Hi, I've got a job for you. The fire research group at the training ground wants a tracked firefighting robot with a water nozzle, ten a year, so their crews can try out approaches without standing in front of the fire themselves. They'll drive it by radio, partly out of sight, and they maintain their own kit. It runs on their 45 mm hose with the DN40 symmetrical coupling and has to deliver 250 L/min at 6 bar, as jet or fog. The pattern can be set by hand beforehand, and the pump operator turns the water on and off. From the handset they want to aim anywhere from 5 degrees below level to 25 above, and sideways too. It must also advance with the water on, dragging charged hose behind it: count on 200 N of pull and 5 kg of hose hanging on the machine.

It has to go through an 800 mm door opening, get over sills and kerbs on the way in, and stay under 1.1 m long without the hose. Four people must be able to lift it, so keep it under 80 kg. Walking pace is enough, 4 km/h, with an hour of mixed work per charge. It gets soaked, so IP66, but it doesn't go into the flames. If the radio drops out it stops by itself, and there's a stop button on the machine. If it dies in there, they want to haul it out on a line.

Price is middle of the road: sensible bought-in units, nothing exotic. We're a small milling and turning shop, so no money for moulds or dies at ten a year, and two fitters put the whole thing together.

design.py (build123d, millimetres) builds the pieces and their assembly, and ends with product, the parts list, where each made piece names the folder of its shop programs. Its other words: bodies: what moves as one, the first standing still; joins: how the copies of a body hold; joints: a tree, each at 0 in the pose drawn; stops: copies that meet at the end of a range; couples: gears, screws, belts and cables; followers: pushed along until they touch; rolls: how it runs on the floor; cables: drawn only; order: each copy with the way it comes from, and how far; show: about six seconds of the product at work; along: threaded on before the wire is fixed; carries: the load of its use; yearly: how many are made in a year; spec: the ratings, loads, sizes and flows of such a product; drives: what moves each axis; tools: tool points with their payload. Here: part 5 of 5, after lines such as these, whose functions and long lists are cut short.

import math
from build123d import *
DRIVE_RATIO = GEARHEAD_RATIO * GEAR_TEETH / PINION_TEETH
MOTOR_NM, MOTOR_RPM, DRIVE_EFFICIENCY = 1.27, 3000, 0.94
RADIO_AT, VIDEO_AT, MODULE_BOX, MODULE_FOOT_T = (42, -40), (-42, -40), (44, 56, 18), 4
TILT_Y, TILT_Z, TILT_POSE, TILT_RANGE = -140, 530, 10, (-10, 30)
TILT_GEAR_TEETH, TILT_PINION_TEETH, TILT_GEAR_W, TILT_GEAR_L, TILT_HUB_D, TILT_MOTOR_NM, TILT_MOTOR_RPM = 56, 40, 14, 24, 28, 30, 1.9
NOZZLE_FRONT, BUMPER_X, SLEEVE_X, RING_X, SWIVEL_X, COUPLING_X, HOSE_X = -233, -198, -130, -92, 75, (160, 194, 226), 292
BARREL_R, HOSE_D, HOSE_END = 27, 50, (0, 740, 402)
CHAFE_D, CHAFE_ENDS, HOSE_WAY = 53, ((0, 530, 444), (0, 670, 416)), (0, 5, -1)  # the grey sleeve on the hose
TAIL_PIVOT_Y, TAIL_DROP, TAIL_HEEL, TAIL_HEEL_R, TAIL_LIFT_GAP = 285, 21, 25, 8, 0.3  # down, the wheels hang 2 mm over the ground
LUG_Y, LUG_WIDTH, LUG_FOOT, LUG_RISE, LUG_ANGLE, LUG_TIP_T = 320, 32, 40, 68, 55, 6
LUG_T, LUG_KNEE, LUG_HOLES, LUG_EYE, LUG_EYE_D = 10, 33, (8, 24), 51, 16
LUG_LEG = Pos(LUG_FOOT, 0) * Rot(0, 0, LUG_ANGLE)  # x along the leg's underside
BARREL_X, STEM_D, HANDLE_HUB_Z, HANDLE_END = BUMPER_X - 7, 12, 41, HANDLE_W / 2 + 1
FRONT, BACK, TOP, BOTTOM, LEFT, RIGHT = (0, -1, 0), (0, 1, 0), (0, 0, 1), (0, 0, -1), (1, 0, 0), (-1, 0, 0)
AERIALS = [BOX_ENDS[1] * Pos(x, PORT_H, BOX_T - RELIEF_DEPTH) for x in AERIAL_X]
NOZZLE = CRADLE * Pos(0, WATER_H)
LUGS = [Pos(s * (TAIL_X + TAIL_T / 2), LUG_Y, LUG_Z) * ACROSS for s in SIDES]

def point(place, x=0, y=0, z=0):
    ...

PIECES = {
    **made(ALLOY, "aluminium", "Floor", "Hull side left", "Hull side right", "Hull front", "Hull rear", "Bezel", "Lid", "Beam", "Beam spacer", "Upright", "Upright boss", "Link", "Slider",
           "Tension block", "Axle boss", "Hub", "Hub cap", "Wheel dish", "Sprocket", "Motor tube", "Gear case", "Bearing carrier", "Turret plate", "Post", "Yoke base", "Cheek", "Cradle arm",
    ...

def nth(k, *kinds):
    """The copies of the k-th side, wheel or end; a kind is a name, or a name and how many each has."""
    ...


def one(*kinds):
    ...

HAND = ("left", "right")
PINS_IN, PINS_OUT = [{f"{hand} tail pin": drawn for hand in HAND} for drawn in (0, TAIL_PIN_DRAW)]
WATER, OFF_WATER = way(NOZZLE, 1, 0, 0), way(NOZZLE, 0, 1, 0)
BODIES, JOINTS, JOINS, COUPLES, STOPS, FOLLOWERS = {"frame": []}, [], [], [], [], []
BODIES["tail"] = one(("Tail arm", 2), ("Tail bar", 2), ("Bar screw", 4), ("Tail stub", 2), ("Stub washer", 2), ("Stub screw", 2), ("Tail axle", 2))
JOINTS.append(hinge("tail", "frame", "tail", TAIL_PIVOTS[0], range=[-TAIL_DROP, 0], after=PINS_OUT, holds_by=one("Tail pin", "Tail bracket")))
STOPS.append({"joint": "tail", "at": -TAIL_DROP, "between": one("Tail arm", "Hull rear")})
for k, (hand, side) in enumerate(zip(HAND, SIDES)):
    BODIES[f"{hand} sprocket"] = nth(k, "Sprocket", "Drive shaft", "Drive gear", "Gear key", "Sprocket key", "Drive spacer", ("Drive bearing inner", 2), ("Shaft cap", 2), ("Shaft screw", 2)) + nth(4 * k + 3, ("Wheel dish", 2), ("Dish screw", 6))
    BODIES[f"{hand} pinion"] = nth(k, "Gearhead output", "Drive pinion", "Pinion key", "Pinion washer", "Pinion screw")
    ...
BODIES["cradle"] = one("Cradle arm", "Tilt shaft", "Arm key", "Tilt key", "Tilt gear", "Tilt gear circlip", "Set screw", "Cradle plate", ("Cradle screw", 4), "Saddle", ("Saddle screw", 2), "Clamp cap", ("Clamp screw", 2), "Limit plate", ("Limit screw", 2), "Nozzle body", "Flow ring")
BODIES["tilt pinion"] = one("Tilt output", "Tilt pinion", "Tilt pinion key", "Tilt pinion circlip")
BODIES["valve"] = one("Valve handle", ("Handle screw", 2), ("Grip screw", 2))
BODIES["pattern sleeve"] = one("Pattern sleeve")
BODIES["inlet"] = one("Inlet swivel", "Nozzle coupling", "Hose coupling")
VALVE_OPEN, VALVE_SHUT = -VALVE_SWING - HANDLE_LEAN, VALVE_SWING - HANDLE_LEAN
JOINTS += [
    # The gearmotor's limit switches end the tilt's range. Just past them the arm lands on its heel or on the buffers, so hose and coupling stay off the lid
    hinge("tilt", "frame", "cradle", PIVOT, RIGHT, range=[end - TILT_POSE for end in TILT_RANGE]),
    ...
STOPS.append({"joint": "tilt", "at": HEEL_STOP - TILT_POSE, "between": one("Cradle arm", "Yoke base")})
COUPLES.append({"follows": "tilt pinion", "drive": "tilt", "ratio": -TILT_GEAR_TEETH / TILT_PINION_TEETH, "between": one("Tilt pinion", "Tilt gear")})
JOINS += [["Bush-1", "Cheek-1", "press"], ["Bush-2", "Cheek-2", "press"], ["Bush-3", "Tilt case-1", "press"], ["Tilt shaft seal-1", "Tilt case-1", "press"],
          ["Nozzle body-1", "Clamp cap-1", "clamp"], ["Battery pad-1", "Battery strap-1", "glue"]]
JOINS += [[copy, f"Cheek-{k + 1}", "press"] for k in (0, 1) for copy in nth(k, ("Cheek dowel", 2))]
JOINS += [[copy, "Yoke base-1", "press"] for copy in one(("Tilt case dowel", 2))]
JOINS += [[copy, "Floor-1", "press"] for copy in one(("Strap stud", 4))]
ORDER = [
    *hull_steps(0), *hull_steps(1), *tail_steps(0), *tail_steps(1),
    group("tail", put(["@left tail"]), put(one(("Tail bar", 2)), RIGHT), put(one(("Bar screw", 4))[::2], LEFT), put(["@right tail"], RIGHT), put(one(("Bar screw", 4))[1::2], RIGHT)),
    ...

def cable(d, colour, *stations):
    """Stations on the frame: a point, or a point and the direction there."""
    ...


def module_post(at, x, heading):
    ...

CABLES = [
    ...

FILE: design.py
    cable(3, "black", module_post(VIDEO_AT, -10, TOP), ((-100, 60, 284), BACK), (point(AERIALS[1], z=-14), BACK)),
    {"d": HOSE_D, "finish": "#e8281e plastic", "through": [["inlet", point(NOZZLE, HOSE_X), WATER], *[["frame", at, HOSE_WAY] for at in (*CHAFE_ENDS, HOSE_END)]]},
    cable(CHAFE_D, "grey", *[(at, HOSE_WAY) for at in CHAFE_ENDS])]

DRIVE_NM = round(MOTOR_NM * DRIVE_RATIO * DRIVE_EFFICIENCY)
TILT_RATIO = TILT_GEAR_TEETH / TILT_PINION_TEETH
TILT_NM = round(TILT_MOTOR_NM * TILT_RATIO * 0.96)

product = {
    "name": "Tracked firefighting robot",
    "yearly": 10,
    "pieces": PIECES,
    "bodies": BODIES,
    "joins": JOINS,
    "joints": JOINTS,
    "stops": STOPS,
    "couples": COUPLES,
    "followers": FOLLOWERS,
    "rolls": {"along": FRONT, "wheels": [[f"{hand} drive", f"Wheel dish-{8 * k + 7}"] for k, hand in enumerate(HAND)]},
    "drives": [
        *[{"joint": f"{hand} drive", "by": nth(k, "Motor stator", "Motor rotor"), "rated": DRIVE_NM, "peak": 45, "speed": 6 * MOTOR_RPM / DRIVE_RATIO, "brake": True} for k, hand in enumerate(HAND)],
        {"joint": "tilt", "by": one("Tilt gearbox", "Tilt output"), "rated": TILT_NM, "peak": 1.25 * TILT_NM, "speed": round(6 * TILT_MOTOR_RPM / TILT_RATIO), "brake": True}],
    "tools": [{"on": "Nozzle body-1", "at": point(NOZZLE, BARREL_X), "payload_kg": 5}],
    # Drive rail, 25.6 V, 42 A running and 80 A peak: battery, 60 A fuse, isolator, contactor, both drivers; 10 mm2 red and black leads.
    #   Each driver feeds its motor (three orange cores, 21 A running, 40 A peak) and its Hall sensors (grey lead), and passes the brake's
    #   pair on into that lead. The shunt regulator lies across the drivers, behind the contactor, and burns what the motors give back
    #   while the battery is full or cut off.
    # Charge circuit, 8 A: the hull's rear socket, 10 A fuse, the isolator's battery stud, 60 A fuse, battery. It charges with the isolator
    #   off and the robot dead. The charger's plug ties the socket's pilot contact to minus, which holds the watchdog open (rear plug).
    # Control rail, 25.6 V, 3.5 A: from the isolator through a 7.5 A fuse and the front plug to the board's 5 A fuse. It feeds the
    #   tilt bridge (limited to 1.5 A, which sets the tilt's peak torque), the tilt brake (0.3 A), both track brakes (0.4 A each)
    #   and the contactor coil (0.13 A). The tilt lead carries motor, brake, encoder and limit switches to a twelve-pin socket
    #   in the box's rear wall; each side of the motor takes two pins.
    # 12 V rail, 0.5 A, from the board's first converter: camera and video transmitter.
    # 5 V rail, 0.3 A, from its second: controller, watchdog, gates, radio receiver, tilt encoder, limit switches, and the RS-485 bus
    #   (rear plug) to both drivers and the battery's gauge. The receiver sends charge, voltage and current back to the handset,
    #   which shows them from switching on and warns at 30 per cent. Its serial port is 3.3 V logic, behind a buffer and a divider on the board.
    # Stop circuit: the button feeds the contactor coil, the drivers' enable inputs and the track brakes (rear plug), the tilt bridge and
    #   the tilt brake. So it cuts all three drives and closes their brakes by wire, whatever the motors generate. The coil and the brakes
    #   return through the watchdog's switch, which opens 0.2 s after the controller's last pulse; that pulses once for each good radio frame.
    #   Each input of the tilt bridge passes a gate that needs the watchdog and that way's limit switch, which opens at the end of the range.
    "cables": CABLES,
    "order": ORDER,
    "show": [
        {"move": PINS_OUT, "seconds": 0.3},
        {"move": {"tail": -TAIL_DROP}, "seconds": 0.5},
        {"move": PINS_IN, "seconds": 0.3},
        {"move": {"roll": 400}, "seconds": 1.3},
        {"move": {"valve": VALVE_OPEN, "tilt": -12}, "seconds": 0.9},
        {"move": {"tilt": TILT_RANGE[1] - TILT_POSE, "pattern": 90}, "seconds": 1.8},
        {"move": {"roll": 0, "tilt": 0, "pattern": 0, "valve": 0}, "seconds": 1.3}],
    # The hose's weight and its drag, the jet's recoil, and a hose that is dragged by the tail's lugs
    "carries": [{"on": one("Hose coupling"), "newtons": 50}, {"on": one("Hose coupling"), "newtons": 200, "way": BACK}, {"on": one("Nozzle body"), "newtons": 145, "way": WATER},
                {"on": one(("Strap lug", 2)), "newtons": 200, "way": BACK}],
    "spec": {
        "grams": 60000,
        "volts": 25.6, "watts": 850, "ip": 66,
        # A dead robot is recovered by one lug: 540 N skid it on its braked tracks, and a snatch doubles that
        "loads": [{"on": "Strap lug-1", "newtons": 1100, "way": BACK, "at": point(LUGS[0] * LUG_LEG, LUG_EYE + LUG_EYE_D / 2, LUG_TIP_T / 2)},
                  {"joint": "tilt", "newton_metres": 40}, *[{"joint": f"{hand} drive", "newton_metres": 45} for hand in HAND]],
        "flows": [{"of": "water", "bar": 6, "in": point(NOZZLE, HOSE_X - 5), "out": point(NOZZLE, BARREL_X - 14, 25), "open": {"valve": VALVE_OPEN}, "shut": {"valve": VALVE_SHUT}}]},
}
